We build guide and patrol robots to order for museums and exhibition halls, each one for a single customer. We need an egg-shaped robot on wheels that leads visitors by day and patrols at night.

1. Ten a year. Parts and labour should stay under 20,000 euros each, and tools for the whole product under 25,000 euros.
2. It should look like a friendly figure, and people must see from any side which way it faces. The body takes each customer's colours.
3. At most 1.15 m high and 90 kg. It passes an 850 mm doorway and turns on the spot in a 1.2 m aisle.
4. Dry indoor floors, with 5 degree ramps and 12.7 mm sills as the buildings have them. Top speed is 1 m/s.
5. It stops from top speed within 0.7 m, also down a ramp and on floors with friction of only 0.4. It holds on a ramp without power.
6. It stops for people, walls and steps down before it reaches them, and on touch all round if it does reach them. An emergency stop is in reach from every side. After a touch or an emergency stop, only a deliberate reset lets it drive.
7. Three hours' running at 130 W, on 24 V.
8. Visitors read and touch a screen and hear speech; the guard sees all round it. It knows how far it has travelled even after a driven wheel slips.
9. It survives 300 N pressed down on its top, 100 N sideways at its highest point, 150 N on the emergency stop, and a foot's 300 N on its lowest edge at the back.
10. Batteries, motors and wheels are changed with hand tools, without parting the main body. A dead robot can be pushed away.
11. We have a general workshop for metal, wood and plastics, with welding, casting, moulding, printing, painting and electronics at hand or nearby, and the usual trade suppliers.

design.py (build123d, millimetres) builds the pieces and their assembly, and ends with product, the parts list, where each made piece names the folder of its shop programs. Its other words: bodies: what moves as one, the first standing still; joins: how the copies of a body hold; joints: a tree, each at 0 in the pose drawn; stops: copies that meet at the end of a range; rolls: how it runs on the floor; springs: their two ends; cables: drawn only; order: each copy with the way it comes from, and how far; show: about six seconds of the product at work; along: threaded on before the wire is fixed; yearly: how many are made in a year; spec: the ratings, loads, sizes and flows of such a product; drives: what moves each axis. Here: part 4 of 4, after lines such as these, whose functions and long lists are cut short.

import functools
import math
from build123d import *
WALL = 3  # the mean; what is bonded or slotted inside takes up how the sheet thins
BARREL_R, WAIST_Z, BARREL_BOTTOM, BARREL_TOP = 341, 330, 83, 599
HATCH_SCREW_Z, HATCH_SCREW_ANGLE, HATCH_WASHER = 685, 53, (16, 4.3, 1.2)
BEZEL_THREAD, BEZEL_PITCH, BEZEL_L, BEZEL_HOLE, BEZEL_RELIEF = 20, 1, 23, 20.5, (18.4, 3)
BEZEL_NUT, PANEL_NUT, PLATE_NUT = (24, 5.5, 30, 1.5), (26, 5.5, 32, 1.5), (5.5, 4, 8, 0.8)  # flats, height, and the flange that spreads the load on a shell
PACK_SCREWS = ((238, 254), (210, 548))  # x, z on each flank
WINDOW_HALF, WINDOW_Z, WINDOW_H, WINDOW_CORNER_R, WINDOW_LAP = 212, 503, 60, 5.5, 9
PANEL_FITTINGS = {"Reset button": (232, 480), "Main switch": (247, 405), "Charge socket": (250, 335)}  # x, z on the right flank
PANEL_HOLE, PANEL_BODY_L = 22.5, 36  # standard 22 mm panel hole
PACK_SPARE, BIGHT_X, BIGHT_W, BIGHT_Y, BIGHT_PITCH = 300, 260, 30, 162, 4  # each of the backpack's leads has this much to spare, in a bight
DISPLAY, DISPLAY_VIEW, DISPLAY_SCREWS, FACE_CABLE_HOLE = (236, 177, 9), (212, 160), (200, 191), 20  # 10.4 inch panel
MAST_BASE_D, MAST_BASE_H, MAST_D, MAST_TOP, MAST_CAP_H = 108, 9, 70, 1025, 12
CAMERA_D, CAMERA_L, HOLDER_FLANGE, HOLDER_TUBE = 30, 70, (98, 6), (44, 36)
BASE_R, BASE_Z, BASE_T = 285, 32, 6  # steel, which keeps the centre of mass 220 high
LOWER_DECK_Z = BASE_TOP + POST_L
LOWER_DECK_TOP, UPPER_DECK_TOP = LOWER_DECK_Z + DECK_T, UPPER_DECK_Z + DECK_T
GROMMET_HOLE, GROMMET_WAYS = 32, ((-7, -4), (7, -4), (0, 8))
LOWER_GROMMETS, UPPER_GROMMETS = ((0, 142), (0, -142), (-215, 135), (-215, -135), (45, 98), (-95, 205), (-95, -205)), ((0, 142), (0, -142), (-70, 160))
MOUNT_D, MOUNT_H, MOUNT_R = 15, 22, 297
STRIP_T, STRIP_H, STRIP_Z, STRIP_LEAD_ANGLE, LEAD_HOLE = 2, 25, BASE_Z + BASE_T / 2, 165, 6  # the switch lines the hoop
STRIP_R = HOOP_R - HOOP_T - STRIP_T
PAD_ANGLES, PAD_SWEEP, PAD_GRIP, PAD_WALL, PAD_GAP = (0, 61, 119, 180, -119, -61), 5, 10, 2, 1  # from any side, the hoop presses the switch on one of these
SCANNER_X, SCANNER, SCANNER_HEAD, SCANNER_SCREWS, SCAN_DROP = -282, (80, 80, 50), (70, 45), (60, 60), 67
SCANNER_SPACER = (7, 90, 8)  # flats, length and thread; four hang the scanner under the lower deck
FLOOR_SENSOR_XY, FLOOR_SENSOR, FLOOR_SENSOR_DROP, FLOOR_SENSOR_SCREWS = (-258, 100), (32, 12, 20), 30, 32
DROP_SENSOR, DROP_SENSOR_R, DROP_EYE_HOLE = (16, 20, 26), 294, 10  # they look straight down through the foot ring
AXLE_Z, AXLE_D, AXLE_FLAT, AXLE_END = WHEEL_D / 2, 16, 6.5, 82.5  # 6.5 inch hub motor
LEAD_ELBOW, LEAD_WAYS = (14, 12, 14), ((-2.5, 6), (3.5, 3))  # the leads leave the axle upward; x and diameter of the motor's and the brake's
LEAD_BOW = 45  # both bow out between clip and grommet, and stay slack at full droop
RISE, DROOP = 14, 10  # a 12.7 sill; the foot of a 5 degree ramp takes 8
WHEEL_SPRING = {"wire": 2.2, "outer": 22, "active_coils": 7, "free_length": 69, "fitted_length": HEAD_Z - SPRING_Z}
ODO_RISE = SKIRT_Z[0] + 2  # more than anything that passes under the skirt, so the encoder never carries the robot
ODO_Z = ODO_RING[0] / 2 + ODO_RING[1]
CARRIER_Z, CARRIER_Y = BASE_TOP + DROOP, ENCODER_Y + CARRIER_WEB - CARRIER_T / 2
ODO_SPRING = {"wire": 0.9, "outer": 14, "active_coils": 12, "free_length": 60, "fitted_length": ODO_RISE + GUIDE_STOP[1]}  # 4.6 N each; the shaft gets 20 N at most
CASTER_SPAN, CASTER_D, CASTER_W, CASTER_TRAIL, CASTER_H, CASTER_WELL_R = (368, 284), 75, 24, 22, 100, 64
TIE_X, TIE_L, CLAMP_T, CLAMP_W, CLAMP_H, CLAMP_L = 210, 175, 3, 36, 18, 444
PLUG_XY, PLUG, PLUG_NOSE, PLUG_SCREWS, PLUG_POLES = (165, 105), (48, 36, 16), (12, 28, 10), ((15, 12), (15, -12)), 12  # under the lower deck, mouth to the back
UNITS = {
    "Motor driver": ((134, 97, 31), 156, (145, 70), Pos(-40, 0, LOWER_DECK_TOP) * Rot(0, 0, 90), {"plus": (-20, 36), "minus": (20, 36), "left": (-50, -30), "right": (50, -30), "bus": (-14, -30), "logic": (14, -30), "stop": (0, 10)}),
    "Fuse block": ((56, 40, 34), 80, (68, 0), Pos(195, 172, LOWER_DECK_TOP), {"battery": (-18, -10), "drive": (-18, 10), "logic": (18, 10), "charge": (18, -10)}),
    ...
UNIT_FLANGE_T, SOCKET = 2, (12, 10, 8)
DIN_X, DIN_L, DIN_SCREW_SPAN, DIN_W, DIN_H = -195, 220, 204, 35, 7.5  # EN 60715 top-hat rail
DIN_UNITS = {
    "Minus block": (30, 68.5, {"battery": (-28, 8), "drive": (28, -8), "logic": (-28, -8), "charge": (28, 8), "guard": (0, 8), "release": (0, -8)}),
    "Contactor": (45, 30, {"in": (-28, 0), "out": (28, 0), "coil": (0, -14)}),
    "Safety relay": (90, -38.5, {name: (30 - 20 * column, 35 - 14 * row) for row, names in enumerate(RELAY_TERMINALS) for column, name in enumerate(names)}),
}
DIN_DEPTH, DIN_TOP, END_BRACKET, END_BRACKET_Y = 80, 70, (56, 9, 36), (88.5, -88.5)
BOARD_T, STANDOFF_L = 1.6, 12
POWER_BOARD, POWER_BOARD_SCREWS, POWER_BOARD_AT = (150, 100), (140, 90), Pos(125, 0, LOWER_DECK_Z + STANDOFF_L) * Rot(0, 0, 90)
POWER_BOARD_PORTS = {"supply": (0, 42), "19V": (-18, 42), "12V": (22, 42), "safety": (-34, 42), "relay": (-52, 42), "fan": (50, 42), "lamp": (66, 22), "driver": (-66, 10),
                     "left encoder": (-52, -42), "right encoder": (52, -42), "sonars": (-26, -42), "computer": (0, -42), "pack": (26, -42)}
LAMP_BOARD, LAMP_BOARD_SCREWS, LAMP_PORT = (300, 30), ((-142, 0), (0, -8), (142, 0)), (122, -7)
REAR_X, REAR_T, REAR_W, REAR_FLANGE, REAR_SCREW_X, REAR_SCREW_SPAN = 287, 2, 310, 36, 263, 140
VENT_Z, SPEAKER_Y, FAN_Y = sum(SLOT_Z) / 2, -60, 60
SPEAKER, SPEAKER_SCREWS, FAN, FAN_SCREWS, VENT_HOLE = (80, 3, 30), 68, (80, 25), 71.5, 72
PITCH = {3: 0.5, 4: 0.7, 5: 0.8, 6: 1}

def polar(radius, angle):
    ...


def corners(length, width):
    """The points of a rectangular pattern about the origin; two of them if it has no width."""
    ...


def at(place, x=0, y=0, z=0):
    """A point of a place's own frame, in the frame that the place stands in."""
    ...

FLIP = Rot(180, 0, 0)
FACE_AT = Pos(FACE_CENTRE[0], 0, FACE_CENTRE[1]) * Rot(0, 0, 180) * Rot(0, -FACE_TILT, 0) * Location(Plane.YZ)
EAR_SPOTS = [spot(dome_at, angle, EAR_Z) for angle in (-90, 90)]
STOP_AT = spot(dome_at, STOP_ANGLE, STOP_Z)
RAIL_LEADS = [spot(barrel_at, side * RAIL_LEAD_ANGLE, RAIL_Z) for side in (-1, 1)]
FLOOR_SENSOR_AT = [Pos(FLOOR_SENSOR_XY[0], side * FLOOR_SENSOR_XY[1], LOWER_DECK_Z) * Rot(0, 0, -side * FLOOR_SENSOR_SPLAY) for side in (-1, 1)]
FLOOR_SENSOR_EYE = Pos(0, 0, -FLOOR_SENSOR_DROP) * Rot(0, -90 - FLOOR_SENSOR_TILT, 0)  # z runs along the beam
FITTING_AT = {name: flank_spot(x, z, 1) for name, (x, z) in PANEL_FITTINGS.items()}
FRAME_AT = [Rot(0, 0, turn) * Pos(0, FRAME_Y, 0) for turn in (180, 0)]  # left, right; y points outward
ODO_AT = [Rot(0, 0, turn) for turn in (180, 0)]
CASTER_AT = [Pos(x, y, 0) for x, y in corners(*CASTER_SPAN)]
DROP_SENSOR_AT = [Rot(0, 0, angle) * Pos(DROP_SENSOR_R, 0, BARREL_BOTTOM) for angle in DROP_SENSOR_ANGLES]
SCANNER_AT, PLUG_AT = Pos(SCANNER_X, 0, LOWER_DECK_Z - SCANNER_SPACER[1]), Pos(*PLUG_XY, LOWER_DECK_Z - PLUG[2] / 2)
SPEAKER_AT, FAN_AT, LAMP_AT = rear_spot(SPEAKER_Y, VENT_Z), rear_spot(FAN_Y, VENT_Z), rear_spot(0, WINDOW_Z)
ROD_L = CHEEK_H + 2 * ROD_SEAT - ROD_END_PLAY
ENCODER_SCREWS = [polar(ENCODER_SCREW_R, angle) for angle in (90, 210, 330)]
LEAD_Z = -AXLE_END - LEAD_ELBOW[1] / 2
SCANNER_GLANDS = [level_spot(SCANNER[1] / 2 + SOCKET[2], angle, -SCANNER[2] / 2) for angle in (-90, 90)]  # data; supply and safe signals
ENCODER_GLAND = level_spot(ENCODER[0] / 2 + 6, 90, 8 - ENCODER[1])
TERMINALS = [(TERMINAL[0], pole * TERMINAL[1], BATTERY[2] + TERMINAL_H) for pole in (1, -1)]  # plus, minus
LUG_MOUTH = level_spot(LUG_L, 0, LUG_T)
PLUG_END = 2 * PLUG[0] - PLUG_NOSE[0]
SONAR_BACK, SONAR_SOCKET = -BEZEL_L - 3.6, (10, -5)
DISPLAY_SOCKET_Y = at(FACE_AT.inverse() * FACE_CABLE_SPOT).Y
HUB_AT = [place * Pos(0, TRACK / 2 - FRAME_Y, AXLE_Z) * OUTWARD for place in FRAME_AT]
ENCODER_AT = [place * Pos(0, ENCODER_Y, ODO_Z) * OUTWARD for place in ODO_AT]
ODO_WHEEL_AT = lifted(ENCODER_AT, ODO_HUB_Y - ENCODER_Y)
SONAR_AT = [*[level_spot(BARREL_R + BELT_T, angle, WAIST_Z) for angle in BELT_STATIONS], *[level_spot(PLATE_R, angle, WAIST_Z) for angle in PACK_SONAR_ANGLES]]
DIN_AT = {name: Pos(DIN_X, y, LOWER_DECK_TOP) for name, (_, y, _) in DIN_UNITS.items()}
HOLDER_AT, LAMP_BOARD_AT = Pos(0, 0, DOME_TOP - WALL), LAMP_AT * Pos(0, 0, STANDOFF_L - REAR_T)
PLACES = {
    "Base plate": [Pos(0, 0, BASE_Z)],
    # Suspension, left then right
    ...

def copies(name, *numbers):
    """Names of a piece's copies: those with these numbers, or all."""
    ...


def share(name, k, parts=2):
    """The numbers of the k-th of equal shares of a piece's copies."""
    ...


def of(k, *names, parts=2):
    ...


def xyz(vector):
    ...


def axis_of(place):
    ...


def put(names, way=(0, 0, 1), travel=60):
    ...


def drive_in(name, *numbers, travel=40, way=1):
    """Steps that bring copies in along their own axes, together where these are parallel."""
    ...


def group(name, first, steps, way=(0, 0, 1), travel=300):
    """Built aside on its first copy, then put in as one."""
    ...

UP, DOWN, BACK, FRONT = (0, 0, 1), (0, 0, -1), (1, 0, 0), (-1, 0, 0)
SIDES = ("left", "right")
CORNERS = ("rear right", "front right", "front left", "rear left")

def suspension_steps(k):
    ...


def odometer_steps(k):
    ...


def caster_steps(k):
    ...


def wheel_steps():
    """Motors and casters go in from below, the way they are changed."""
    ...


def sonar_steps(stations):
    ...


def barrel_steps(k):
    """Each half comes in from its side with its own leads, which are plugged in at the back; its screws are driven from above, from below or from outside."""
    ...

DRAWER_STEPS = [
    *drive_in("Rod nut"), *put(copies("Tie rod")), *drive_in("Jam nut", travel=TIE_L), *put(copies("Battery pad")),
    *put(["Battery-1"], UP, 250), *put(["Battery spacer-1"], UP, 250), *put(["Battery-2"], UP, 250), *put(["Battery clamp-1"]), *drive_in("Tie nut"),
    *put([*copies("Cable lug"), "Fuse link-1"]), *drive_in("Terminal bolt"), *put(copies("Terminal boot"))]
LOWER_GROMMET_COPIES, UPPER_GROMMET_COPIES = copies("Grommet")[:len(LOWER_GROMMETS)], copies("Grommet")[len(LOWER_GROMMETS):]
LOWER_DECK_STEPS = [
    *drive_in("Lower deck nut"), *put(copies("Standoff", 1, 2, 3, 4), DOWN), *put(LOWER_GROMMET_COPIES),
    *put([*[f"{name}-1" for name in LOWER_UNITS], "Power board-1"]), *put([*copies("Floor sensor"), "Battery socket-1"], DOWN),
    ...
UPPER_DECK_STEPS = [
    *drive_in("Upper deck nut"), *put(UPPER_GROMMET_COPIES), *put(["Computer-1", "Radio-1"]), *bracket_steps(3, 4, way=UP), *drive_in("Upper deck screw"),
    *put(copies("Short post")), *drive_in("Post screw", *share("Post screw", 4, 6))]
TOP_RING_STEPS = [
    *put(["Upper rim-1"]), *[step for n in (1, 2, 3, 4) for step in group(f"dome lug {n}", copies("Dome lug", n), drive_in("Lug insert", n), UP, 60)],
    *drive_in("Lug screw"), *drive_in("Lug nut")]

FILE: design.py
BACKPACK_STEPS = [
    *put(["Window-1", "Grille-1"], FRONT, 300), *put(["Arch-1"], BACK, 120), *[step for n in (1, 2, 3) for step in put(copies("Sonar plate", n), axis_of(SONAR_AT[7 + n]))],
    *drive_in("Plate screw"), *drive_in("Plate nut", travel=15), *sonar_steps((9, 10, 11)), *[step for name in PANEL_FITTINGS for step in drive_in(name)],
    *drive_in("Switch plate", way=-1, travel=50), *drive_in("Panel nut", 1, 2, 3)]
STRAPS = ["Left hatch strap-1", "Right hatch strap-1"]
DOME_STEPS = [
    *[step for n, side in ((1, -1), (2, 1)) for step in group(f"hatch strap {n}", [STRAPS[n - 1]], drive_in("Strap insert", n), (*polar(-1, side * HATCH_SCREW_ANGLE), 0), 60)],
    *put(["Hatch rest-1"], FRONT), *drive_in("Stop button", travel=50), *drive_in("Panel nut", 4),
    *[step for n in (1, 2) for step in group(f"ear {n}", copies("Ear", n), drive_in("Ear insert", n), axis_of(EAR_SPOTS[n - 1]), 60)], *drive_in("Ear screw"),
    *group("face", ["Face box-1"], [*drive_in("Display", way=-1, travel=120), *drive_in("Display screw")], axis_of(FACE_AT), 150), *drive_in("Face screw"),
    *group("camera", ["Camera holder-1"], [*put(["Camera-1"], DOWN), *drive_in("Camera set screw")], DOWN, 350),
    *put(["Mast base-1"]), *drive_in("Mast screw"), *put(["Mast tube-1"]),
    *group("mirror", ["Mast cap-1"], [*put(["Mirror-1"], DOWN), *drive_in("Mirror screw"), *put(["Needle-1"], DOWN)], UP, 100)]
ORDER = [
    {"put": ["Base plate-1"]}, *suspension_steps(0), *suspension_steps(1), *[step for k in range(4) for step in caster_steps(k)], *odometer_steps(0), *odometer_steps(1),
    *wheel_steps(),
    *[step for n, angle in enumerate(PAD_ANGLES, 1) for step in put(copies("Strip pad", n), (*polar(1, angle), 0), 30)],
    *put(copies("Pillar")), *group("foot ring", ["Foot ring-1"], [*drive_in("Ring nut"), *drive_in("Sensor nut"), *put(copies("Drop sensor")), *drive_in("Sensor screw"),
                                                                   *put(copies("Bumper mount"), DOWN), *drive_in("Mount screw")]),
    *drive_in("Pillar screw", travel=70), *drive_in("Pillar nut"),
    *group("nose lug", ["Nose lug-1"], drive_in("Nose insert", 1, 2, 3, 4)), *drive_in("Ring screw", 3, 4),
    *put(["Battery bed-1"], UP, 300), *drive_in("Bed screw"), *drive_in("Bed nut"),
    *put(copies("Post", 1, 2, 3, 4), UP, 250), *drive_in("Post screw", *share("Post screw", 0, 6)),
    *group("lower deck", ["Lower deck-1"], LOWER_DECK_STEPS), *drive_in("Post screw", *share("Post screw", 1, 6)),
    *group("upper deck", ["Upper deck-1"], UPPER_DECK_STEPS), *drive_in("Post screw", *share("Post screw", 3, 6)), *drive_in("Rear panel screw", 3, 4),
    *group("top ring", ["Top ring-1"], TOP_RING_STEPS), *drive_in("Post screw", *share("Post screw", 5, 6)),
    *group("bumper", ["Bumper hoop-1"], [*put(copies("Hoop tab")), *put(["Lower rim-1"]), *put(["Tail knob-1"], BACK), *drive_in("Knob screw"),
                                         *[{"put": [strip], "in_place": "wound"} for strip in ("Strip switch-1", "Skirt-1")]], DOWN, 100),
    *drive_in("Hoop screw", travel=20), *barrel_steps(0), *barrel_steps(1), *drive_in("Nose screw"),
    # The batteries go in only once the barrel is closed, so that the wiring inside it is done dead
    *group("battery drawer", ["Battery tray-1"], DRAWER_STEPS, BACK, 620), *drive_in("Tray screw"), *put(["Battery plug-1"], BACK),
    *group("backpack", ["Backpack-1"], BACKPACK_STEPS, BACK), *drive_in("Flank screw"),
    *group("dome", ["Dome-1"], DOME_STEPS), *drive_in("Dome screw"), *put(["Hatch-1"], BACK, 200), *drive_in("Hatch washer"), *drive_in("Hatch screw")]


def pairs(first, second, kind):
    """Joins each copy of the first list to its share of the second."""
    return [[a, second[k * len(second) // len(first)], kind] for k, a in enumerate(first)]


BARRELS = ["Right barrel-1", "Left barrel-1"]
JOINS = [
    *pairs(copies("Bush"), copies("Slider"), "glue"), *pairs(copies("Spring seat"), copies("Slider"), "glue"), *pairs(copies("Guide rod"), copies("Frame foot"), "glue"),  # retaining compound
    *pairs(copies("Spring pin"), copies("Frame foot"), "press"),  # 5.4 when free; drawn as squeezed in its hole
    *pairs(copies("Drop buffer"), copies("Guide rod"), "press"), *pairs(copies("Caster nut"), copies("Caster bridge"), "press"),
    *pairs(copies("Hub stator"), copies("Axle cap"), "clamp"), *pairs([*copies("Ring nut"), *copies("Sensor nut")], ["Foot ring-1"], "press"),
    *pairs(copies("Tray nut"), [*copies("Tray bracket"), *copies("Caster bridge", 1, 4)], "press"), *pairs(copies("Rod nut"), ["Battery tray-1"], "press"),
    *pairs(copies("Battery pad"), ["Battery tray-1"], "glue"),
    *pairs(copies("Terminal boot"), copies("Battery"), "press"), ["Battery plug-1", "Battery socket-1", "press"],
    ["Upper rim-1", "Top ring-1", "weld"], *pairs(copies("Hoop tab"), ["Bumper hoop-1"], "weld"), *pairs(copies("Hoop tab"), ["Lower rim-1"], "weld"),  # TIG, in stitches
    *pairs(copies("Lower deck nut"), ["Lower deck-1"], "press"), *pairs(copies("Upper deck nut"), ["Upper deck-1"], "press"), *pairs(copies("Rear panel nut"), ["Rear panel-1"], "press"),
    *pairs(copies("Bracket nut"), copies("Pack bracket"), "press"), *pairs(copies("Standoff", 1, 2, 3, 4), ["Lower deck-1"], "press"), *pairs(copies("Standoff", 5, 6, 7), ["Rear panel-1"], "press"),
    *[[copy, "Mounting rail-1", "snap"] for name in (*DIN_UNITS, "End bracket") for copy in copies(name)],
    *pairs(LOWER_GROMMET_COPIES, ["Lower deck-1"], "snap"), *pairs(UPPER_GROMMET_COPIES, ["Upper deck-1"], "snap"),
    *pairs(["Strip switch-1", "Skirt-1"], ["Bumper hoop-1"], "glue"), *pairs(copies("Strip pad"), ["Base plate-1"], "clamp"),
    *pairs(copies("Lead bush", 2, 1), BARRELS, "glue"), *pairs(copies("Bump rail", 2, 1), BARRELS, "glue"), ["Seam strap-1", "Left barrel-1", "glue"],
    # The tabs are bonded to the barrel while they are screwed to the rings, which takes up the frame's scatter; the order bonds them first
    *pairs(copies("Upper tab"), BARRELS, "glue"), *pairs(copies("Lower tab"), BARRELS, "glue"), *pairs(["Right hand-1", "Left hand-1"], BARRELS, "glue"),
    *pairs(copies("Tab insert"), [*copies("Upper tab"), *copies("Lower tab")], "press"), *pairs(copies("Lug insert"), copies("Dome lug"), "press"),
    *pairs(copies("Strap insert"), STRAPS, "press"), *pairs(copies("Ear insert"), copies("Ear"), "press"),
    *pairs(copies("Nose insert", 1, 2, 3, 4), ["Nose lug-1"], "press"), *pairs(copies("Nose insert", 5, 6, 7), ["Seam strap-1"], "press"),
    *pairs(copies("Sonar sleeve"), copies("Bezel"), "press"), *pairs(copies("Sonar sleeve"), copies("Sonar"), "press"),  # a ranger pulls out by hand
    *pairs(["Window-1", "Grille-1", "Arch-1"], ["Backpack-1"], "glue"), *pairs([*STRAPS, "Hatch rest-1"], ["Dome-1"], "glue"),
    *pairs(["Mast base-1", "Mast cap-1"], ["Mast tube-1"], "glue"), ["Needle-1", "Mirror-1", "glue"]]

BODIES = {"body": ["Base plate-1"]}
JOINTS, STOPS, SPRINGS = [], [], []
for k, side in enumerate(SIDES):
    BODIES[f"{side} slider"] = of(k, "Slider", "Bush", "Bush spacer", "Spring seat", "Bump buffer", "Lead clip", "Clip screw", "Axle cap", "Cap screw", "Hub stator", "Hub brake")
    BODIES[f"{side} wheel"] = of(k, "Hub rotor", "Tyre")
    BODIES[f"{side} carrier"] = of(k, "Encoder carrier", "Encoder", "Encoder screw")
    BODIES[f"{side} measuring wheel"] = of(k, "Encoder shaft", "Measuring wheel", "Measuring tyre", "Wheel set screw")
    slide = {"type": "slide", "on": "body", "axis": UP, "holds_by": "load"}
    JOINTS += [{"name": f"{side} suspension", "moves": f"{side} slider", "at": xyz(at(FRAME_AT[k], z=AXLE_Z)), "range": [-DROOP, RISE], **slide},
               {"name": f"{side} wheel", "type": "hinge", "on": f"{side} slider", "moves": f"{side} wheel", "at": xyz(at(HUB_AT[k])), "axis": [0, -1, 0]},
               {"name": f"{side} carrier", "moves": f"{side} carrier", "at": xyz(at(ODO_AT[k], 0, CARRIER_Y, ODO_Z)), "range": [-DROOP, ODO_RISE], **slide},
               {"name": f"{side} measuring wheel", "type": "hinge", "on": f"{side} carrier", "moves": f"{side} measuring wheel", "at": xyz(at(ODO_WHEEL_AT[k])), "axis": [0, -1, 0]}]
    STOPS += [{"joint": f"{side} suspension", "at": RISE, "between": of(k, "Bump buffer", "Frame head")},
              {"joint": f"{side} suspension", "at": -DROOP, "between": [*of(k, "Slider"), of(k, "Drop buffer")[0]]},
              {"joint": f"{side} carrier", "at": ODO_RISE, "between": [*of(k, "Encoder carrier"), of(k, "Guide pin")[0]]},
              {"joint": f"{side} carrier", "at": -DROOP, "between": [*of(k, "Encoder carrier"), "Base plate-1"]}]
    for name, spring, body in (("Wheel spring", WHEEL_SPRING, "slider"), ("Odometer spring", ODO_SPRING, "carrier")):
        SPRINGS += [{"copy": f"{name}-{n}", "from": [f"{side} {body}", xyz(at(PLACES[name][n - 1]))], "to": ["body", xyz(at(PLACES[name][n - 1], z=spring["fitted_length"]))]} for n in share(name, k)]
for k, corner in enumerate(CORNERS):
    BODIES[f"{corner} fork"], BODIES[f"{corner} caster wheel"] = copies("Caster fork", k + 1), copies("Caster wheel", k + 1)
    JOINTS += [{"name": f"{corner} swivel", "type": "hinge", "on": "body", "moves": f"{corner} fork", "at": xyz(at(CASTER_AT[k], z=CASTER_H - 12)), "axis": UP},
               {"name": f"{corner} caster wheel", "type": "hinge", "on": f"{corner} fork", "moves": f"{corner} caster wheel", "at": xyz(at(PLACES["Caster wheel"][k])), "axis": [0, -1, 0]}]


def cable(d, colour, start, *steps, first="body"):
    """A step is a height to rise or fall to, an (x, y) to run level to, or a point. Bends have four diameters' radius where there is room.
    first is the body that carries the start."""
    path = [start]
    for step in steps:
        here = path[-1]
        path.append(step if isinstance(step, Vector) else Vector(*step, here.Z) if isinstance(step, tuple) else Vector(here.X, here.Y, step))
    runs = [b - a for a, b in zip(path, path[1:])]
    through = [[first, xyz(start), xyz(runs[0].normalized())]]
    for k, (corner, before, after) in enumerate(zip(path[1:], runs, runs[1:])):
        room = min(before.length / (2 if k else 1), after.length / (2 if k < len(runs) - 2 else 1))
        setback = min(4 * d * math.tan(math.radians(before.get_angle(after) / 2)), room)
        for way, run in ((-1, before.normalized()), (1, after.normalized())):
            point = corner + run * (way * setback)
            if (point - Vector(through[-1][1])).length > 1 and (point - path[-1]).length > 1:
                through.append([first if k == 0 else "body", xyz(point), xyz(run)])
    return {"d": d, "finish": f"{colour} rubber", "through": [*through, ["body", xyz(path[-1]), xyz(runs[-1].normalized())]]}


def port(name, socket, beside=0):
    """The mouth of an upright socket on a unit or on the power board."""
    if name in UNITS:
        place, (x, y), z = UNITS[name][3], UNITS[name][4][socket], UNITS[name][0][2] + SOCKET[2]
    elif name in DIN_UNITS:
        place, (x, y), z = DIN_AT[name], DIN_UNITS[name][2][socket], DIN_TOP + SOCKET[2]
    else:
        place, (x, y), z = POWER_BOARD_AT, POWER_BOARD_PORTS[socket], BOARD_T
    return at(place, x + beside, y, z)


def down_to(point, *then):
    return (point.X, point.Y), point, *then


def into(place, depth, x=0, y=0, reach=30):
    """The last, straight run to a socket that lies that deep behind a place."""
    return at(place, x, y, -depth - reach), at(place, x, y, -depth)


def lane(grommet, way):
    return (grommet[0] + GROMMET_WAYS[way][0], grommet[1] + GROMMET_WAYS[way][1])


def sonar_socket(number, way, reach=0):
    """A ranger's bus socket on its anticlockwise (1) or clockwise (-1) side, or a point straight out of it."""
    return at(SONAR_AT[number - 1], way * (SONAR_SOCKET[0] + reach), 0, SONAR_BACK + SONAR_SOCKET[1])


def jumper(d, colour, start, z, *then):
    """From one upright socket up to z, level past any points (x, y), and down into another."""
    return cable(d, colour, start, z, *then[:-1], *down_to(then[-1]))


def relay(terminal):
    return port("Safety relay", terminal)


def bight(z, row, side=1, beside=0):
    """The spare length of a lead to a socket at the height z. It hangs behind the lower deck's edge, in that row, beside the drawer's way."""
    y = side * (BIGHT_Y + row * BIGHT_PITCH)
    return (PACK_SCREWS[0][0], y), (BIGHT_X + BIGHT_W, y), z - PACK_SPARE / 2, (BIGHT_X - beside, y)


def to_flank(name, row, beside=0):
    turn, socket = into(FITTING_AT[name], PANEL_BODY_L, beside, reach=15)
    return *bight(socket.Z, row, beside=beside), socket.Z, turn, socket


def moving_leads(k):
    """Motor, brake and encoder of one side. The first two are clipped to the slider; each hangs in a loose bight under the lower deck."""
    side, name, grommet = 2 * k - 1, SIDES[k], LOWER_GROMMETS[1 - k]
    (motor, brake), gland = [at(HUB_AT[k], x, LEAD_ELBOW[2], LEAD_Z) for x, _ in LEAD_WAYS], at(ENCODER_AT[k] * ENCODER_GLAND)
    return [cable(6, "black", motor, 150, Vector(-LEAD_BOW, motor.Y, 190), Vector(*lane(grommet, 0), 235), 350, *down_to(port("Motor driver", name)), first=f"{name} slider"),
            cable(3, "orange", brake, 140, Vector(-side * LEAD_BOW, brake.Y - side * 14, 185), Vector(*lane(grommet, 2), 235), 362, *down_to(port("Release relay", name)), first=f"{name} slider"),
            cable(4, "grey", gland, 100, gland + Vector(45, side * 15, 85), Vector(*lane(grommet, 1), 225), 378 + 30 * k, (-110, side * 80),
                  *down_to(relay(f"{name} encoder")), first=f"{name} carrier"),
            jumper(4, "grey", relay(f"{name} count"), 390 + 52 * k, port("Power board", f"{name} encoder"))]


def drop_leads(k):
    """The two drop sensors of one side: along the barrel, over the wheel, and up through the deck."""
    side, name, leads = 2 * k - 1, SIDES[k], []
    for way, (where, round_by) in enumerate((("side", []), ("rear", [(150, side * 230)]))):
        socket = at(DROP_SENSOR_AT[2 * k + way], z=DROP_SENSOR[2] + SOCKET[2])
        leads.append(cable(3, "yellow", socket, 232 + 12 * way, *round_by, lane(DROP_WAYS[k], way), 458 + 18 * way, (-175, side * 150), *down_to(relay(f"{name} {where} drop"))))
    return leads


def side_leads(k):
    """A barrel half's sonar chain and safety edge end in plugs at the back of the deck; a floor sensor's lead rises at the front."""
    side, name, socket, first = 2 * k - 1, SIDES[k], f"{SIDES[k].capitalize()} socket", 4 * k + 1
    under_sonars = [Vector(*polar(BARREL_R - 36, side * angle), LOWER_DECK_TOP + 10) for angle in (115, 100, 85)]
    tail = FLOOR_SENSOR_AT[k] * FLOOR_SENSOR_EYE
    return [cable(4, "grey", port(socket, "sonars"), WAIST_Z, sonar_socket(first, -side, 45), sonar_socket(first, -side)),
            jumper(4, "grey", port(socket, "monitor"), 345 + 10 * k, port("Sonar monitor", name)),
            cable(3, "yellow", at(RAIL_LEADS[k]), at(RAIL_LEADS[k], z=-25), *under_sonars, Vector(65, side * 270, 335), *down_to(port(socket, "edge"))),
            jumper(4, "yellow", port(socket, "relay"), 452, (-110, side * 90), relay(f"{name} edge")),
            cable(3, "yellow", at(tail, z=-FLOOR_SENSOR[0] / 2), at(tail, z=-FLOOR_SENSOR[0] / 2 - 10), Vector(-222, side * 100, 245), Vector(*lane(FRONT_WAYS[k], 1), 245),
                  410 + 12 * k, *down_to(relay(f"{name} floor")))]


FRONT_WAYS, BATTERY_WAY, DROP_WAYS, (RIGHT_WAY, LEFT_WAY, STOP_WAY) = LOWER_GROMMETS[3:1:-1], LOWER_GROMMETS[4], LOWER_GROMMETS[:4:-1], UPPER_GROMMETS
MINUS_LUG, PLUS_LUG = [place * LUG_MOUTH for place in PLACES["Cable lug"]]
UNDER_DECK, OVER_COMPUTER = LOWER_DECK_Z - 35, UPPER_DECK_TOP + 86
DISPLAY_BACK = WALL + DISPLAY[2] + SOCKET[2]
PLUS_POLE, MINUS_POLE = [PLUG_AT * Pos(0, way * PLUG_POLES / 2) for way in (-1, 1)]

# Rails
#   24 V (29 V on charge) from two 12 V 33 Ah batteries, joined by a lead with a 60 A fuse. The drawer's plug parts both poles; then three fuses, behind the backpack
#     drives  40 A  fuse, contactor, motor driver; 6 mm2. The driver draws 2 x 13 A at most, and gives each motor 22 A at peak torque
#     logic   10 A  fuse, main switch, battery guard, power board (4.6 A drawn); 1.5 mm2. The board has the computer park and shut down at 23 V;
#                   the guard cuts everything off at 22 V. At "push" the key joins only the release pack to the release relay and the brakes (0.8 A);
#                   the power board charges that pack (0.1 A)
#     charge  10 A  charge socket, diode, fuse, batteries; 1.5 mm2. The diode keeps the socket dead. The charger stands outside
#   24 V 1.7 A  from the power board through the safety relay: itself, scanner, floor and drop sensors, sonar monitor, contactor and both brakes (0.35 A each)
#   19 V 5 A    converter, fed from the power board: computer (2 A)
#   12 V 5 A    converter, fed from the power board: display, radio and amplifier (1.5 A)
#    5 V 0.5 A  regulator on the power board: its controller and the encoders (0.15 A)
# Drives and inputs
#   hub motors, Hall sensors   motor driver, left and right channel; one cable each through the axle. The driver keeps to 2 m/s2
#   brakes                     release relay, a changeover contact each. At rest it joins each coil to a safe output of the safety relay, which reads its
#                              third contact; with the key at "push" it joins them to the release pack, and the robot rolls
#                              by hand. Springs apply the brakes otherwise: 2 x 6 N m hold on 10 degrees (11 N m), and stop 1 m/s in 0.37 m,
#                              or in 0.6 m down 5 degrees. They grip 40 ms after a switch trips, and 100 ms after a field is taken
#   encoders                   safety relay, which checks them against the driver's Hall pulses and so knows speed and direction; it loops them on to
#                              the power board's interrupt inputs. Four-core cables
#   scanner                    safety relay: two channels, and three lines that choose its field: 0.8 m up to 1 m/s, 0.2 m up to 0.3 m/s, 0.1 m at the
#                              creep of 0.08 m/s. A taken field bars only travel ahead, so the robot can turn or back away. Its scans and its warning
#                              field (1.6 m) go to the computer, which slows down on the motors before the brakes are needed
#   sonars                     sonar monitor; three four-core chains: left, right and backpack. It gives the ranges to the power board (I2C), and its
#                              zones to the safety relay on two channels. Ahead, an echo within 0.8 m limits the robot to 0.3 m/s, and within 0.3 m to
#                              the creep. Within 0.3 m behind it bars backing; within 0.3 m of sides or back it limits turning to the creep, and within
#                              0.1 m bars it. Backing never exceeds the creep, and for backing and turning on the spot the relay sets the driver's
#                              second current limit, 3 N m a wheel (71 N in all)
#   floor sensors              safety relay, two analogue channels each. A fall of over 100 under either beam, or of over 50 within 100 of travel, bars
#                              travel ahead
#   stop button, both safety edges, strip switch, drop sensors
#                              safety relay, two channels and a four-core cable each. Any of them, a barred move or too high a speed drops
#                              contactor and brakes and opens the driver's stop input. After these guards it stays so until the reset
#   reset                      safety relay: a key that springs back, with a make and a break contact. It acts on release after 0.3 to 3 s, only when
#                              those guards are clear, and bridges none; a robot that stands on one is pushed clear with the main key at "push"
#   charge socket's third pin  safety relay; the charger's plug keeps the drives off
#   contactor                  safety relay: coil and mirror contact, in one four-core cable
#   safety relay's run input   power board, a high-side output (21 V at 9 mA); it is a further condition for running, and the board reads the relay's state back
#   fan, lamps                 power board, a low-side MOSFET each
#   loudspeaker                amplifier, 5 W into 8 ohm, from the computer's line output
#   camera, display, radio, scanner (Ethernet), motor driver (CAN), power board (RS-232)   computer; a data cable each
# The backpack comes 300 back on its leads; with its sonar chain unplugged, it then stands to the right of the drawer's way. The dome's are unplugged through the hatch.
# The cables' ways are drawn as straight runs, without the ties that bundle them
CABLES = [
    # Batteries and drives
    cable(6, "red", at(PLUS_LUG), at(PLUS_LUG, z=85), at(PLUS_POLE, PLUG_END + 30), at(PLUS_POLE, PLUG_END)),
    cable(6, "black", at(MINUS_LUG), at(MINUS_LUG, z=40), (-30, 26), (305, 26), at(MINUS_POLE, PLUG_END + 55), at(MINUS_POLE, PLUG_END)),
    cable(6, "red", at(PLUS_POLE), at(PLUS_POLE, -20), Vector(100, PLUG_XY[1] - 11, UNDER_DECK), lane(BATTERY_WAY, 1), 365, (160, 100), *down_to(port("Fuse block", "battery"))),
    cable(6, "black", at(MINUS_POLE), at(MINUS_POLE, -20), Vector(100, PLUG_XY[1] + 1, UNDER_DECK), lane(BATTERY_WAY, 2), 400, (-120, 95), *down_to(port("Minus block", "battery"))),
    jumper(6, "red", port("Fuse block", "drive"), 415, (-170, 182), (DIN_X - 70, 130), (DIN_X - 70, DIN_UNITS["Contactor"][1]), port("Contactor", "in")),
    jumper(6, "red", port("Contactor", "out"), 385, port("Motor driver", "plus")),
    jumper(6, "black", port("Minus block", "drive"), 394, port("Motor driver", "minus")),
    *moving_leads(0), *moving_leads(1),
    # Logic supply and charging
    cable(3, "red", port("Fuse block", "logic"), 465, *to_flank("Main switch", 1, 5)),
    cable(3, "red", port("Battery guard", "in"), 475, *to_flank("Main switch", 3, -5)),
    jumper(3, "red", port("Battery guard", "out"), 380, (60, 60), port("Power board", "supply", 2)),
    jumper(3, "black", port("Minus block", "guard"), 436, (-110, 95), port("Battery guard", "minus")),
    jumper(3, "black", port("Minus block", "logic"), 430, port("Power board", "supply", -2)),
    jumper(3, "red", port("Fuse block", "charge"), 360, port("Charge diode", "cathode")),
    cable(3, "red", port("Charge diode", "anode"), 372, *to_flank("Charge socket", 4, 5)),
    cable(3, "black", port("Minus block", "charge"), 374, (-100, 80), (165, 85), *to_flank("Charge socket", 6, -5)),
    jumper(3, "grey", port("Power board", "driver"), 375, port("Motor driver", "logic")),
    *[jumper(4, "grey", port("Power board", rail), 365, port(f"Converter {rail}", "in")) for rail in ("19V", "12V")],
    cable(4, "grey", port("Converter 19V", "out"), 420, lane(LEFT_WAY, 0), OVER_COMPUTER, *down_to(port("Computer", "power"))),
    cable(4, "grey", port("Converter 12V", "out"), 440, lane(RIGHT_WAY, 0), 585, *down_to(port("Radio", "power"))),
    cable(4, "grey", port("Converter 12V", "out 2"), 460, lane(RIGHT_WAY, 2), 650, (-90, 90), *into(FACE_AT, DISPLAY_BACK, -3, DISPLAY_SOCKET_Y, 70)),
    jumper(3, "grey", port("Converter 12V", "out 3"), 408, (170, -90), port("Amplifier", "power")),
    # Stop circuit
    cable(4, "yellow", relay("stop"), 485, lane(STOP_WAY, 2), 640, Vector(40, 120, 720), *into(STOP_AT, PANEL_BODY_L, reach=50)),
    cable(4, "yellow", relay("reset"), 494, (160, 90), (200, 150), *to_flank("Reset button", 0)),
    jumper(4, "orange", relay("brakes"), 400, port("Release relay", "relay")),
    cable(3, "orange", port("Release relay", "key"), 502, (165, 85), *to_flank("Main switch", 2)),
    jumper(3, "black", port("Minus block", "release"), 446, port("Release relay", "minus")),
    jumper(3, "grey", port("Power board", "pack"), 340, port("Release pack", "charge")),
    jumper(3, "orange", port("Release pack", "out"), 340, (70, -60), port("Release relay", "pack")),
    jumper(5, "yellow", relay("sonars"), 384, (-100, -105), port("Sonar monitor", "relay")),
    cable(3, "yellow", relay("charge"), 470, (165, 80), *to_flank("Charge socket", 5)),
    cable(4, "yellow", Vector(*polar(STRIP_R, STRIP_LEAD_ANGLE), STRIP_Z + STRIP_H / 2 - 3), polar(BASE_R - 10, STRIP_LEAD_ANGLE), 130, Vector(*lane(FRONT_WAYS[1], 2), 200), 445, (-250, 0), *down_to(relay("strip"))),
    cable(5, "yellow", at(SCANNER_AT * SCANNER_GLANDS[1]), at(SCANNER_AT * SCANNER_GLANDS[1], z=87), lane(FRONT_WAYS[1], 0), 432, *down_to(relay("scanner"))),
    *side_leads(0), *side_leads(1), *drop_leads(0), *drop_leads(1),
    jumper(3, "yellow", relay("coil"), 380, port("Contactor", "coil")),
    jumper(5, "yellow", relay("driver"), 415, port("Motor driver", "stop")),
    jumper(4, "grey", port("Power board", "safety"), 402, relay("supply")),
    jumper(3, "grey", port("Power board", "relay"), 424, relay("board")),
    # Computer
    cable(4, "blue", port("Motor driver", "bus"), 440, lane(LEFT_WAY, 2), OVER_COMPUTER, *down_to(port("Computer", "bus"))),
    cable(4, "blue", port("Power board", "computer"), 460, lane(LEFT_WAY, 1), OVER_COMPUTER, *down_to(port("Computer", "board"))),

    cable(5, "blue", at(SCANNER_AT * SCANNER_GLANDS[0]), at(SCANNER_AT * SCANNER_GLANDS[0], z=87), lane(FRONT_WAYS[0], 0), 500, lane(STOP_WAY, 0), OVER_COMPUTER,
          *down_to(port("Computer", "scanner"))),
    jumper(4, "blue", port("Computer", "radio"), OVER_COMPUTER, port("Radio", "net")),
    cable(5, "blue", port("Computer", "display"), 650, (-110, -70), *into(FACE_AT, DISPLAY_BACK, 3, DISPLAY_SOCKET_Y, 70)),
    cable(4, "black", port("Computer", "camera"), 640, Vector(130, 0, 700), *into(PLACES["Camera"][0], CAMERA_L, reach=70)),
    jumper(3, "black", port("Computer", "audio"), OVER_COMPUTER, lane(RIGHT_WAY, 1), 482, (170, -90), port("Amplifier", "in")),
    cable(3, "black", port("Amplifier", "out"), VENT_Z, *into(SPEAKER_AT, SPEAKER[2])),
    # Fan, lamps and sonars
    cable(3, "black", port("Power board", "fan"), VENT_Z, *into(FAN_AT, 0)),
    cable(3, "black", port("Power board", "lamp"), WINDOW_Z + LAMP_PORT[1], (REAR_X - 40, REAR_W / 2 + 10), (REAR_X + 25, REAR_W / 2 + 10),
          *into(LAMP_BOARD_AT, -BOARD_T, *LAMP_PORT, -13)),
    jumper(3, "grey", port("Sonar monitor", "board"), 372, (110, -100), port("Power board", "sonars")),
    cable(4, "grey", port("Sonar monitor", "pack"), 350, (160, -205), *bight(WAIST_Z, 6, -1), sonar_socket(9, -1, 35), sonar_socket(9, -1)),
    *[cable(4, "grey", sonar_socket(a, 1), sonar_socket(a, 1, 25), sonar_socket(b, -1, 25), sonar_socket(b, -1))
      for chain in ((4, 3, 2, 1), (5, 6, 7, 8), (9, 10, 11)) for a, b in zip(chain, chain[1:])],
]


def made(name, material, finish, **more):
    return {name: {"folder": name.lower().replace(" ", "_"), "material": material, "finish": finish, **more}}


def bought(spec, *names, **more):
    return {name: {"bought": spec, **more} for name in names}


def thread(d, start, end, male=False, pitch=None):
    return {"male": male, "d": d, "pitch": pitch or PITCH[d], "from": list(start), "to": list(end)}


def sprung(lift):
    return {f"{side} {joint}": lift for side in SIDES for joint in ("suspension", "carrier")}


PALE_PINK, DEEP_PINK, YELLOW, SILVER = "#ead6e6 paint", "#e272b0 paint", "#e0a206 paint", "#a3a0a8 paint"
MACHINED, SHEET, SECTION = "aluminium 6061-T6", "aluminium 5052-H32", "aluminium 6063-T6"
HUB_MOTOR = "brushless hub motor wheel 168 mm, 24 V 350 W, with Hall sensors and spring-applied brake 6 N m, 24 V 8 W"
CASTER = "swivel castor 75 mm, 60 kg, ball race"
ENCODER_UNIT = "optical rotary encoder 38 mm, 500 pulses, 5 V"
PANEL_THREAD = [thread(22, (0, 0, 0), (0, 0, -14), True, 1)]

product = {
    "name": "Egg-shaped guide robot",
    "yearly": 10,
    "pieces": {
        **made("Dome", "ABS", PALE_PINK),
        **made("Hatch", "ABS", PALE_PINK),
        **made("Left hatch strap", "PA12", "white plastic"),
        **made("Right hatch strap", "PA12", "white plastic"),
        **made("Hatch rest", "PA12", "white plastic"),
        **made("Dome lug", "PA12", "white plastic"),
        **made("Face box", "PA12", DEEP_PINK),
        **made("Ear", "PA12", YELLOW),
        **made("Mast base", MACHINED, "polished aluminium"),
        **made("Mast tube", "acrylic", "clear"),
        **made("Mast cap", MACHINED, "black anodised aluminium"),
        **made("Mirror", MACHINED, "polished aluminium"),
        **made("Camera holder", MACHINED, "black anodised aluminium"),
        **made("Left barrel", "ABS", PALE_PINK),
        **made("Right barrel", "ABS", PALE_PINK),
        **made("Upper tab", "PA12", "white plastic"),
        **made("Lower tab", "PA12", "white plastic"),
        **made("Left cuff", "PA12", SILVER),
        **made("Right cuff", "PA12", SILVER),
        **made("Left hand", "PA12", PALE_PINK),
        **made("Right hand", "PA12", PALE_PINK),
        **made("Belt", SECTION, SILVER),
        **made("Seam strap", "PA12", "white plastic"),
        **made("Nose lug", "PA12", "white plastic"),
        **made("Bezel", MACHINED, "aluminium", threads=[thread(BEZEL_THREAD, (0, 0, -BEZEL_RELIEF[1]), (0, 0, -BEZEL_L), True, BEZEL_PITCH)]),
        **made("Upper rim", SECTION, SILVER),
        **made("Lower rim", SECTION, SILVER),
        **made("Tail knob", MACHINED, "polished aluminium"),
        **made("Backpack", "ABS", SILVER),
        **made("Window", "acrylic", "#c0201e plastic"),
        **made("Grille", "PA12", "#c8701c paint"),
        **made("Arch", "PA12", "#e6e6e8 paint"),
        **made("Sonar plate", SHEET, SILVER),
        **made("Switch plate", SHEET, "aluminium"),
        **made("Pack bracket", "steel DC01", "zinc steel"),
        **made("Base plate", "mild steel S235", "zinc steel"),
        **made("Post", SECTION, "aluminium"),
        **made("Short post", SECTION, "aluminium"),
        **made("Pillar", SECTION, "aluminium"),
        **made("Foot ring", SHEET, "aluminium"),
        **made("Top ring", SHEET, SILVER),
        **made("Lower deck", SHEET, "aluminium"),
        **made("Upper deck", SHEET, "aluminium"),
        **made("Rear panel", SHEET, "aluminium"),
        **made("Power board", "FR4", "green"),
        **made("Lamp board", "FR4", "green"),
        **made("Battery bed", SHEET, "aluminium"),
        **made("Battery tray", "steel DC01", "black paint"),
        **made("Battery clamp", "steel DC01", "black paint"),
        **made("Caster bridge", "mild steel S235", "zinc steel"),
        **made("Bumper hoop", SECTION, SILVER),
        **made("Hoop tab", SHEET, SILVER),
        **made("Skirt", "rubber EPDM", "black rubber"),
        **made("Frame foot", MACHINED, "aluminium"),
        **made("Frame head", MACHINED, "aluminium"),
        **made("Frame cheek", MACHINED, "aluminium"),
        **made("Slider", MACHINED, "aluminium"),
        **made("Axle cap", MACHINED, "aluminium"),
        **made("Spring seat", MACHINED, "aluminium"),
        **made("Wheel spring", "spring steel", "blackened steel"),
        **made("Drop buffer", "rubber NR", "black rubber"),
        **made("Encoder carrier", "acetal (POM)", "white plastic"),
        **made("Guide pin", "stainless steel 303", "stainless steel"),
        **made("Odometer spring", "stainless steel 304", "stainless steel"),
        **made("Measuring wheel", MACHINED, "aluminium"),
        **made("Tray bracket", "steel DC01", "zinc steel"),
        **made("Bush spacer", SECTION, "aluminium"),
        **bought(HUB_MOTOR, "Hub stator", material="steel", finish="steel", grams=1500),
        **bought(HUB_MOTOR, "Hub brake", material="steel", finish="blackened steel", grams=550),
        **bought(HUB_MOTOR, "Hub rotor", material="aluminium", finish="aluminium", grams=1200),
        **bought(HUB_MOTOR, "Tyre", material="rubber", finish="black rubber", grams=400),
        **bought(CASTER, "Caster plate", material="steel", finish="zinc steel", grams=150),
        **bought(CASTER, "Caster fork", material="steel", finish="zinc steel", grams=130),
        **bought(CASTER, "Caster wheel", material="rubber", finish="grey rubber", grams=110),
        **bought(ENCODER_UNIT, "Encoder", material="aluminium", finish="black paint", grams=100, threads=[thread(3, (x, y, 0), (x, y, -7)) for x, y in ENCODER_SCREWS]),
        **bought(ENCODER_UNIT, "Encoder shaft", material="stainless steel", finish="steel", grams=10),
        **bought(f"hardened and ground linear shaft 12 g6 x {ROD_L}", "Guide rod", material="hardened shaft steel", finish="steel", grams=169),
        **bought("linear ball bush LM12UU, sealed and greased", "Bush", material="steel", finish="steel", grams=42),
        **bought("twin cable clip for 6 and 3 mm", "Lead clip", material="PA6", finish="black plastic", grams=5),
        **bought("rubber buffer 25 x 40 with M6 stud", "Bump buffer", material="rubber", finish="black rubber", grams=32, threads=[thread(6, (0, 0, 0), (0, 0, -10), True)]),
        **bought(f"rubber-metal mount {MOUNT_D} x {MOUNT_H}, M4 both ends", "Bumper mount", material="rubber", finish="black rubber", grams=8, threads=[thread(4, (0, 0, 0), (0, 0, 7)), thread(4, (0, 0, MOUNT_H), (0, 0, MOUNT_H - 7))]),
        **bought("safety strip switch 25 x 2, 24 V, four-wire, self-adhesive", "Strip switch", material="rubber", finish="black rubber", grams=125),
        **bought("clip-on edge seal for 6 mm plate with a hollow 17 mm bulb, 25 long", "Strip pad", material="rubber EPDM", finish="black rubber", grams=5),
        **bought("safety edge 16 x 20 x 780, 24 V, four-wire, lead out of its back, self-adhesive", "Bump rail", material="rubber EPDM", finish="#e0a206 plastic", grams=150),
        **bought("safety laser scanner 24 V 6 W, two safe outputs, switched protective and warning fields, Ethernet scan data", "Scanner", material="aluminium", finish="black paint", grams=800,
                 threads=[thread(4, (x, y, 0), (x, y, -9)) for x, y in corners(*SCANNER_SCREWS)]),
        **bought("infrared distance sensor on its bracket, 1.5 m, 24 V 0.7 W, two analogue outputs", "Floor sensor", material="ABS", finish="black plastic", grams=45),
        **bought("flanged infrared distance sensor, 0.3 m, 24 V 0.7 W, two outputs", "Drop sensor", material="ABS", finish="black plastic", grams=20),
        **bought(f"hexagon spacer M4 x {SCANNER_SPACER[1]}, male and female", "Scanner spacer", material="steel", finish="zinc steel", grams=29,
                 threads=[thread(4, (0, 0, 0), (0, 0, -SCANNER_SPACER[2]), True), thread(4, (0, 0, SCANNER_SPACER[1]), (0, 0, SCANNER_SPACER[1] - SCANNER_SPACER[2] - 2))]),
        **bought("sealed lead gel battery 12 V 33 Ah", "Battery", material="ABS", finish="dark grey plastic", grams=10800, threads=[thread(6, (x, y, z), (x, y, z - 10)) for x, y, z in TERMINALS]),
        **bought("flexible battery link 6 mm2 x 360 with M6 lugs and in-line fuse 32 V 60 A", "Fuse link", material="copper", finish="black plastic", grams=70),
        **bought("crimp ring lug 6 mm2, M6", "Cable lug", material="copper", finish="tin", grams=4),
        **bought("ISO4017 M6x10", "Terminal bolt"),
        **bought("insulating boot for an M6 battery terminal", "Terminal boot", material="rubber", finish="black rubber", grams=4),
        **bought("self-adhesive foam pad 25 x 24 x 20", "Battery pad", material="foam", finish="black rubber", grams=2),
        **bought("foam sheet 154 x 132 x 6", "Battery spacer", material="foam", finish="black rubber", grams=12),
        **bought("keyed battery connector 50 A, two poles, fixed half", "Battery socket", material="PC", finish="red plastic", grams=35),
        **bought("keyed battery connector 50 A, two poles, cable half", "Battery plug", material="PC", finish="red plastic", grams=35),
        **bought("two-channel brushless motor driver 24 V, 2 x 30 A, with logic supply, stop input, second current limit, speed outputs and CAN", "Motor driver", material="aluminium", finish="black paint", grams=450),
        **bought("DC converter 24 V to 19 V, 5 A", "Converter 19V", material="aluminium", finish="aluminium", grams=260),
        **bought("DC converter 24 V to 12 V, 5 A", "Converter 12V", material="aluminium", finish="aluminium", grams=260),
        **bought("fanless box computer 19 V 35 W", "Computer", material="aluminium", finish="dark grey paint", grams=1600),
        **bought("wireless network bridge 12 V 4 W", "Radio", material="ABS", finish="white plastic", grams=130),
        **bought("class-D audio amplifier 12 V, 5 W into 8 ohm", "Amplifier", material="aluminium", finish="black paint", grams=70),
        **bought("low-voltage disconnect 24 V 20 A, off at 22 V", "Battery guard", material="PA6", finish="blue plastic", grams=110),
        **bought("ideal-diode module 60 V 20 A", "Charge diode", material="aluminium", finish="aluminium", grams=45),
        **bought("ultrasonic evaluation unit for 12 rangers, 24 V 3 W, two-channel zone outputs, I2C", "Sonar monitor", material="ABS", finish="black plastic", grams=90),
        **bought("relay module, coil 24 V 1 W, three force-guided changeover contacts 6 A", "Release relay", material="PA6", finish="grey plastic", grams=60),
        **bought("nickel-metal hydride pack 24 V 1 Ah in a flanged case, with fuse, cut-off and charger for a 24 V supply, output off until first charged", "Release pack",
                 material="PA6", finish="black plastic", grams=350),
        **bought("terminal module with two keyed four-pole sockets, 24 V 2 A", "Left socket", "Right socket", material="PA6", finish="green plastic", grams=25),
        **bought("top-hat rail EN 60715 35 x 7.5 x 220", "Mounting rail", material="steel", finish="zinc steel", grams=77),
        **bought("blade fuse block 32 V: 40 A drives, 10 A logic, 10 A charge", "Fuse block", material="PA6", finish="black plastic", grams=120),
        **bought("snap-on end bracket for top-hat rail", "End bracket", material="PA6", finish="grey plastic", grams=12),
        **bought("distribution terminal block 80 A", "Minus block", material="PA6", finish="blue plastic", grams=90),
        **bought("DC contactor 50 A with mirror contact, coil 24 V 3 W", "Contactor", material="PA6", finish="grey plastic", grams=350),
        **bought("programmable safety relay 24 V 6 W, 40 inputs, four of them analogue, speed and direction monitor for two axes, eight safe outputs of 2 A, monitored reset", "Safety relay",
                 material="PA6", finish="yellow plastic", grams=500),
        **bought("ultrasonic ranger 40 kHz, two 14 mm heads, 5 V, I2C", "Sonar", material="ABS", finish="black plastic", grams=20),
        **bought("silicone sleeve for a 14 mm transducer in a 16 mm bore", "Sonar sleeve", material="silicone", finish="black rubber", grams=2),
        **bought("touch display 10.4 inch, 12 V 6 W", "Display", material="glass", finish="black glass", grams=480),
        **bought("bullet camera 30 mm with lens, USB 5 V 1 W", "Camera", material="aluminium", finish="black paint", grams=90),
        **bought("loudspeaker 80 mm, 8 ohm 5 W", "Loudspeaker", material="steel", finish="black paint", grams=200),
        **bought("fan 80 x 25, 24 V 2 W", "Fan", material="PBT", finish="black plastic", grams=85),
        **bought("latching emergency stop button 22 mm, two break contacts 24 V 3 A", "Stop button", material="PA6", finish="red plastic", grams=45, threads=PANEL_THREAD),
        **bought("key-operated button 22 mm, spring return, one make and one break contact 24 V 3 A", "Reset button", material="brass", finish="chrome", grams=50, threads=PANEL_THREAD),
        **bought("key switch 22 mm, three positions (run, off, push), 24 V 16 A", "Main switch", material="brass", finish="chrome", grams=50, threads=PANEL_THREAD),
        **bought("charging socket 22 mm, finger-safe, two poles and an inhibit pin, 30 V 10 A", "Charge socket", material="brass", finish="chrome", grams=35, threads=PANEL_THREAD),
        **bought("flanged nylon lock nut M22x1", "Panel nut", material="PA6", finish="black plastic", grams=2, threads=[thread(22, (0, 0, 0), (0, 0, PANEL_NUT[1]), pitch=1)]),
        **bought("slit grommet for a 32 mm hole, grips three cables of 3 to 6 mm", "Grommet", material="rubber", finish="black rubber", grams=9),
        **bought("rubber cable bush for a 6 mm hole", "Lead bush", material="rubber", finish="black rubber", grams=1),
        **bought("O-ring 78 x 10, stretched to 80 on its wheel", "Measuring tyre", material="rubber NBR", finish="black rubber", grams=27),
        **bought("ISO4762 M6x16", "Frame screw"),
        **bought("ISO4762 M6x20", "Foot screw", "Head screw", "Bridge screw"),
        **bought("ISO4762 M6x12", "Caster screw"),
        **bought("ISO4762 M5x16", "Post screw", "Ring screw"),
        **bought("ISO4762 M5x10", "Tray screw", "Bracket screw"),
        **bought("ISO4762 M4x25", "Clip screw", "Socket screw"),
        **bought("ISO4762 M4x16", "Guide screw"),
        **bought("ISO4762 M5x20", "Cap screw", "Lug screw", "Bed screw"),
        **bought("ISO4762 M5x60", "Pillar screw"),
        **bought("ISO4762 M5x12", "Knob screw", "Ear screw", "Tab screw"),
        **bought("ISO4762 M4x10", "Lower deck screw", "Upper deck screw", "Rear panel screw", "Speaker screw", "Mount screw", "Scanner screw", "Sensor screw"),
        **bought("ISO4762 M4x8", "Hoop screw"),
        **bought("ISO4762 M4x30", "Fan screw"),
        **bought("ISO4762 M3x8", "Board screw"),
        **bought("ISO7380 M3x10", "Encoder screw", finish="stainless steel"),
        **bought("ISO7380 M3x12", "Plate screw", finish="stainless steel"),
        **bought("ISO7380 M4x10", "Dome screw", "Flank screw", "Nose screw", finish="stainless steel"),
        **bought("ISO7380 M4x12", "Hatch screw", finish="stainless steel"),
        **bought("nylon washer 4.3 x 16 x 1.2", "Hatch washer", material="PA6", finish=PALE_PINK, grams=0.3),
        **bought("ISO10642 M4x20", "Mast screw", "Mirror screw"),
        **bought("TAPPING 3.5x13", "Face screw", "Cuff screw"),
        **bought("TAPPING 2.9x9.5", "Display screw"),
        **bought("ISO4026 M3x6", "Wheel set screw"),
        **bought("ISO4026 M4x8", "Camera set screw"),
        **bought("ISO7040 M6", "Bridge nut", "Tie nut"),
        **bought("ISO4032 M6", "Jam nut"),
        **bought("CLINCH M6", "Caster nut", "Rod nut"),
        **bought("CLINCH M5", "Tray nut", "Ring nut"),
        **bought("ISO7040 M5", "Bed nut", "Pillar nut", "Lug nut"),
        **bought("flanged nylon-insert nut M3", "Plate nut", material="steel", finish="zinc steel", grams=0.7, threads=[thread(3, (0, 0, 0), (0, 0, PLATE_NUT[1]))]),
        **bought("flanged nylon lock nut M20x1", "Bezel nut", material="PA6", finish="black plastic", grams=2, threads=[thread(BEZEL_THREAD, (0, 0, 0), (0, 0, BEZEL_NUT[1]), pitch=BEZEL_PITCH)]),
        **bought("CLINCH M4", "Lower deck nut", "Upper deck nut", "Rear panel nut", "Bracket nut", "Sensor nut"),
        **bought("STANDOFF M3x12", "Standoff"),
        **bought("INSERT M5x10", "Tab insert", "Ear insert"),
        **bought("INSERT M4x8", "Lug insert", "Strap insert", "Nose insert"),
        **bought(f"ROD M6x{TIE_L}", "Tie rod"),
        **bought("slotted spring pin ISO 8752 5 x 16", "Spring pin", material="spring steel", finish="blackened steel", grams=1.5),
        **bought("ISO2338 3x40", "Needle"),
    },
    "bodies": BODIES,
    "joins": JOINS,
    "joints": JOINTS,
    "stops": STOPS,
    "springs": SPRINGS,
    "drives": [{"joint": f"{side} wheel", "by": of(k, "Hub stator", "Hub rotor"), "rated": 7.6, "peak": 12, "speed": 684, "brake": True} for k, side in enumerate(SIDES)],
    "rolls": {"along": FRONT, "wheels": [*[[f"{side} wheel", f"Tyre-{k + 1}"] for k, side in enumerate(SIDES)],
                                         *[[f"{side} measuring wheel", f"Measuring tyre-{k + 1}"] for k, side in enumerate(SIDES)],
                                         *[[f"{corner} caster wheel", f"Caster wheel-{k + 1}"] for k, corner in enumerate(CORNERS)]]},
    "cables": CABLES,
    "order": ORDER,
    "show": [{"move": {"roll": 450, **sprung(8)}, "seconds": 1}, {"move": {"roll": 900, **sprung(0)}, "seconds": 1}, {"light": True, "seconds": 1},
             {"move": {"roll": 820, **{f"{corner} swivel": 180 for corner in CORNERS}}, "seconds": 1}, {"move": {"roll": 660}, "seconds": 2}],
    "spec": {"grams": 70000, "size": [None, None, MAST_TOP], "volts": 24, "watts": 130, "run_hours": 3,
             "loads": [{"on": "Dome-1", "newtons": 300, "way": DOWN}, {"on": "Mast cap-1", "newtons": 100, "way": [0, 1, 0]},
                       {"on": "Stop button-1", "newtons": 150, "way": axis_of(STOP_AT * FLIP)}, {"on": "Tail knob-1", "newtons": 300, "way": DOWN}]},
}
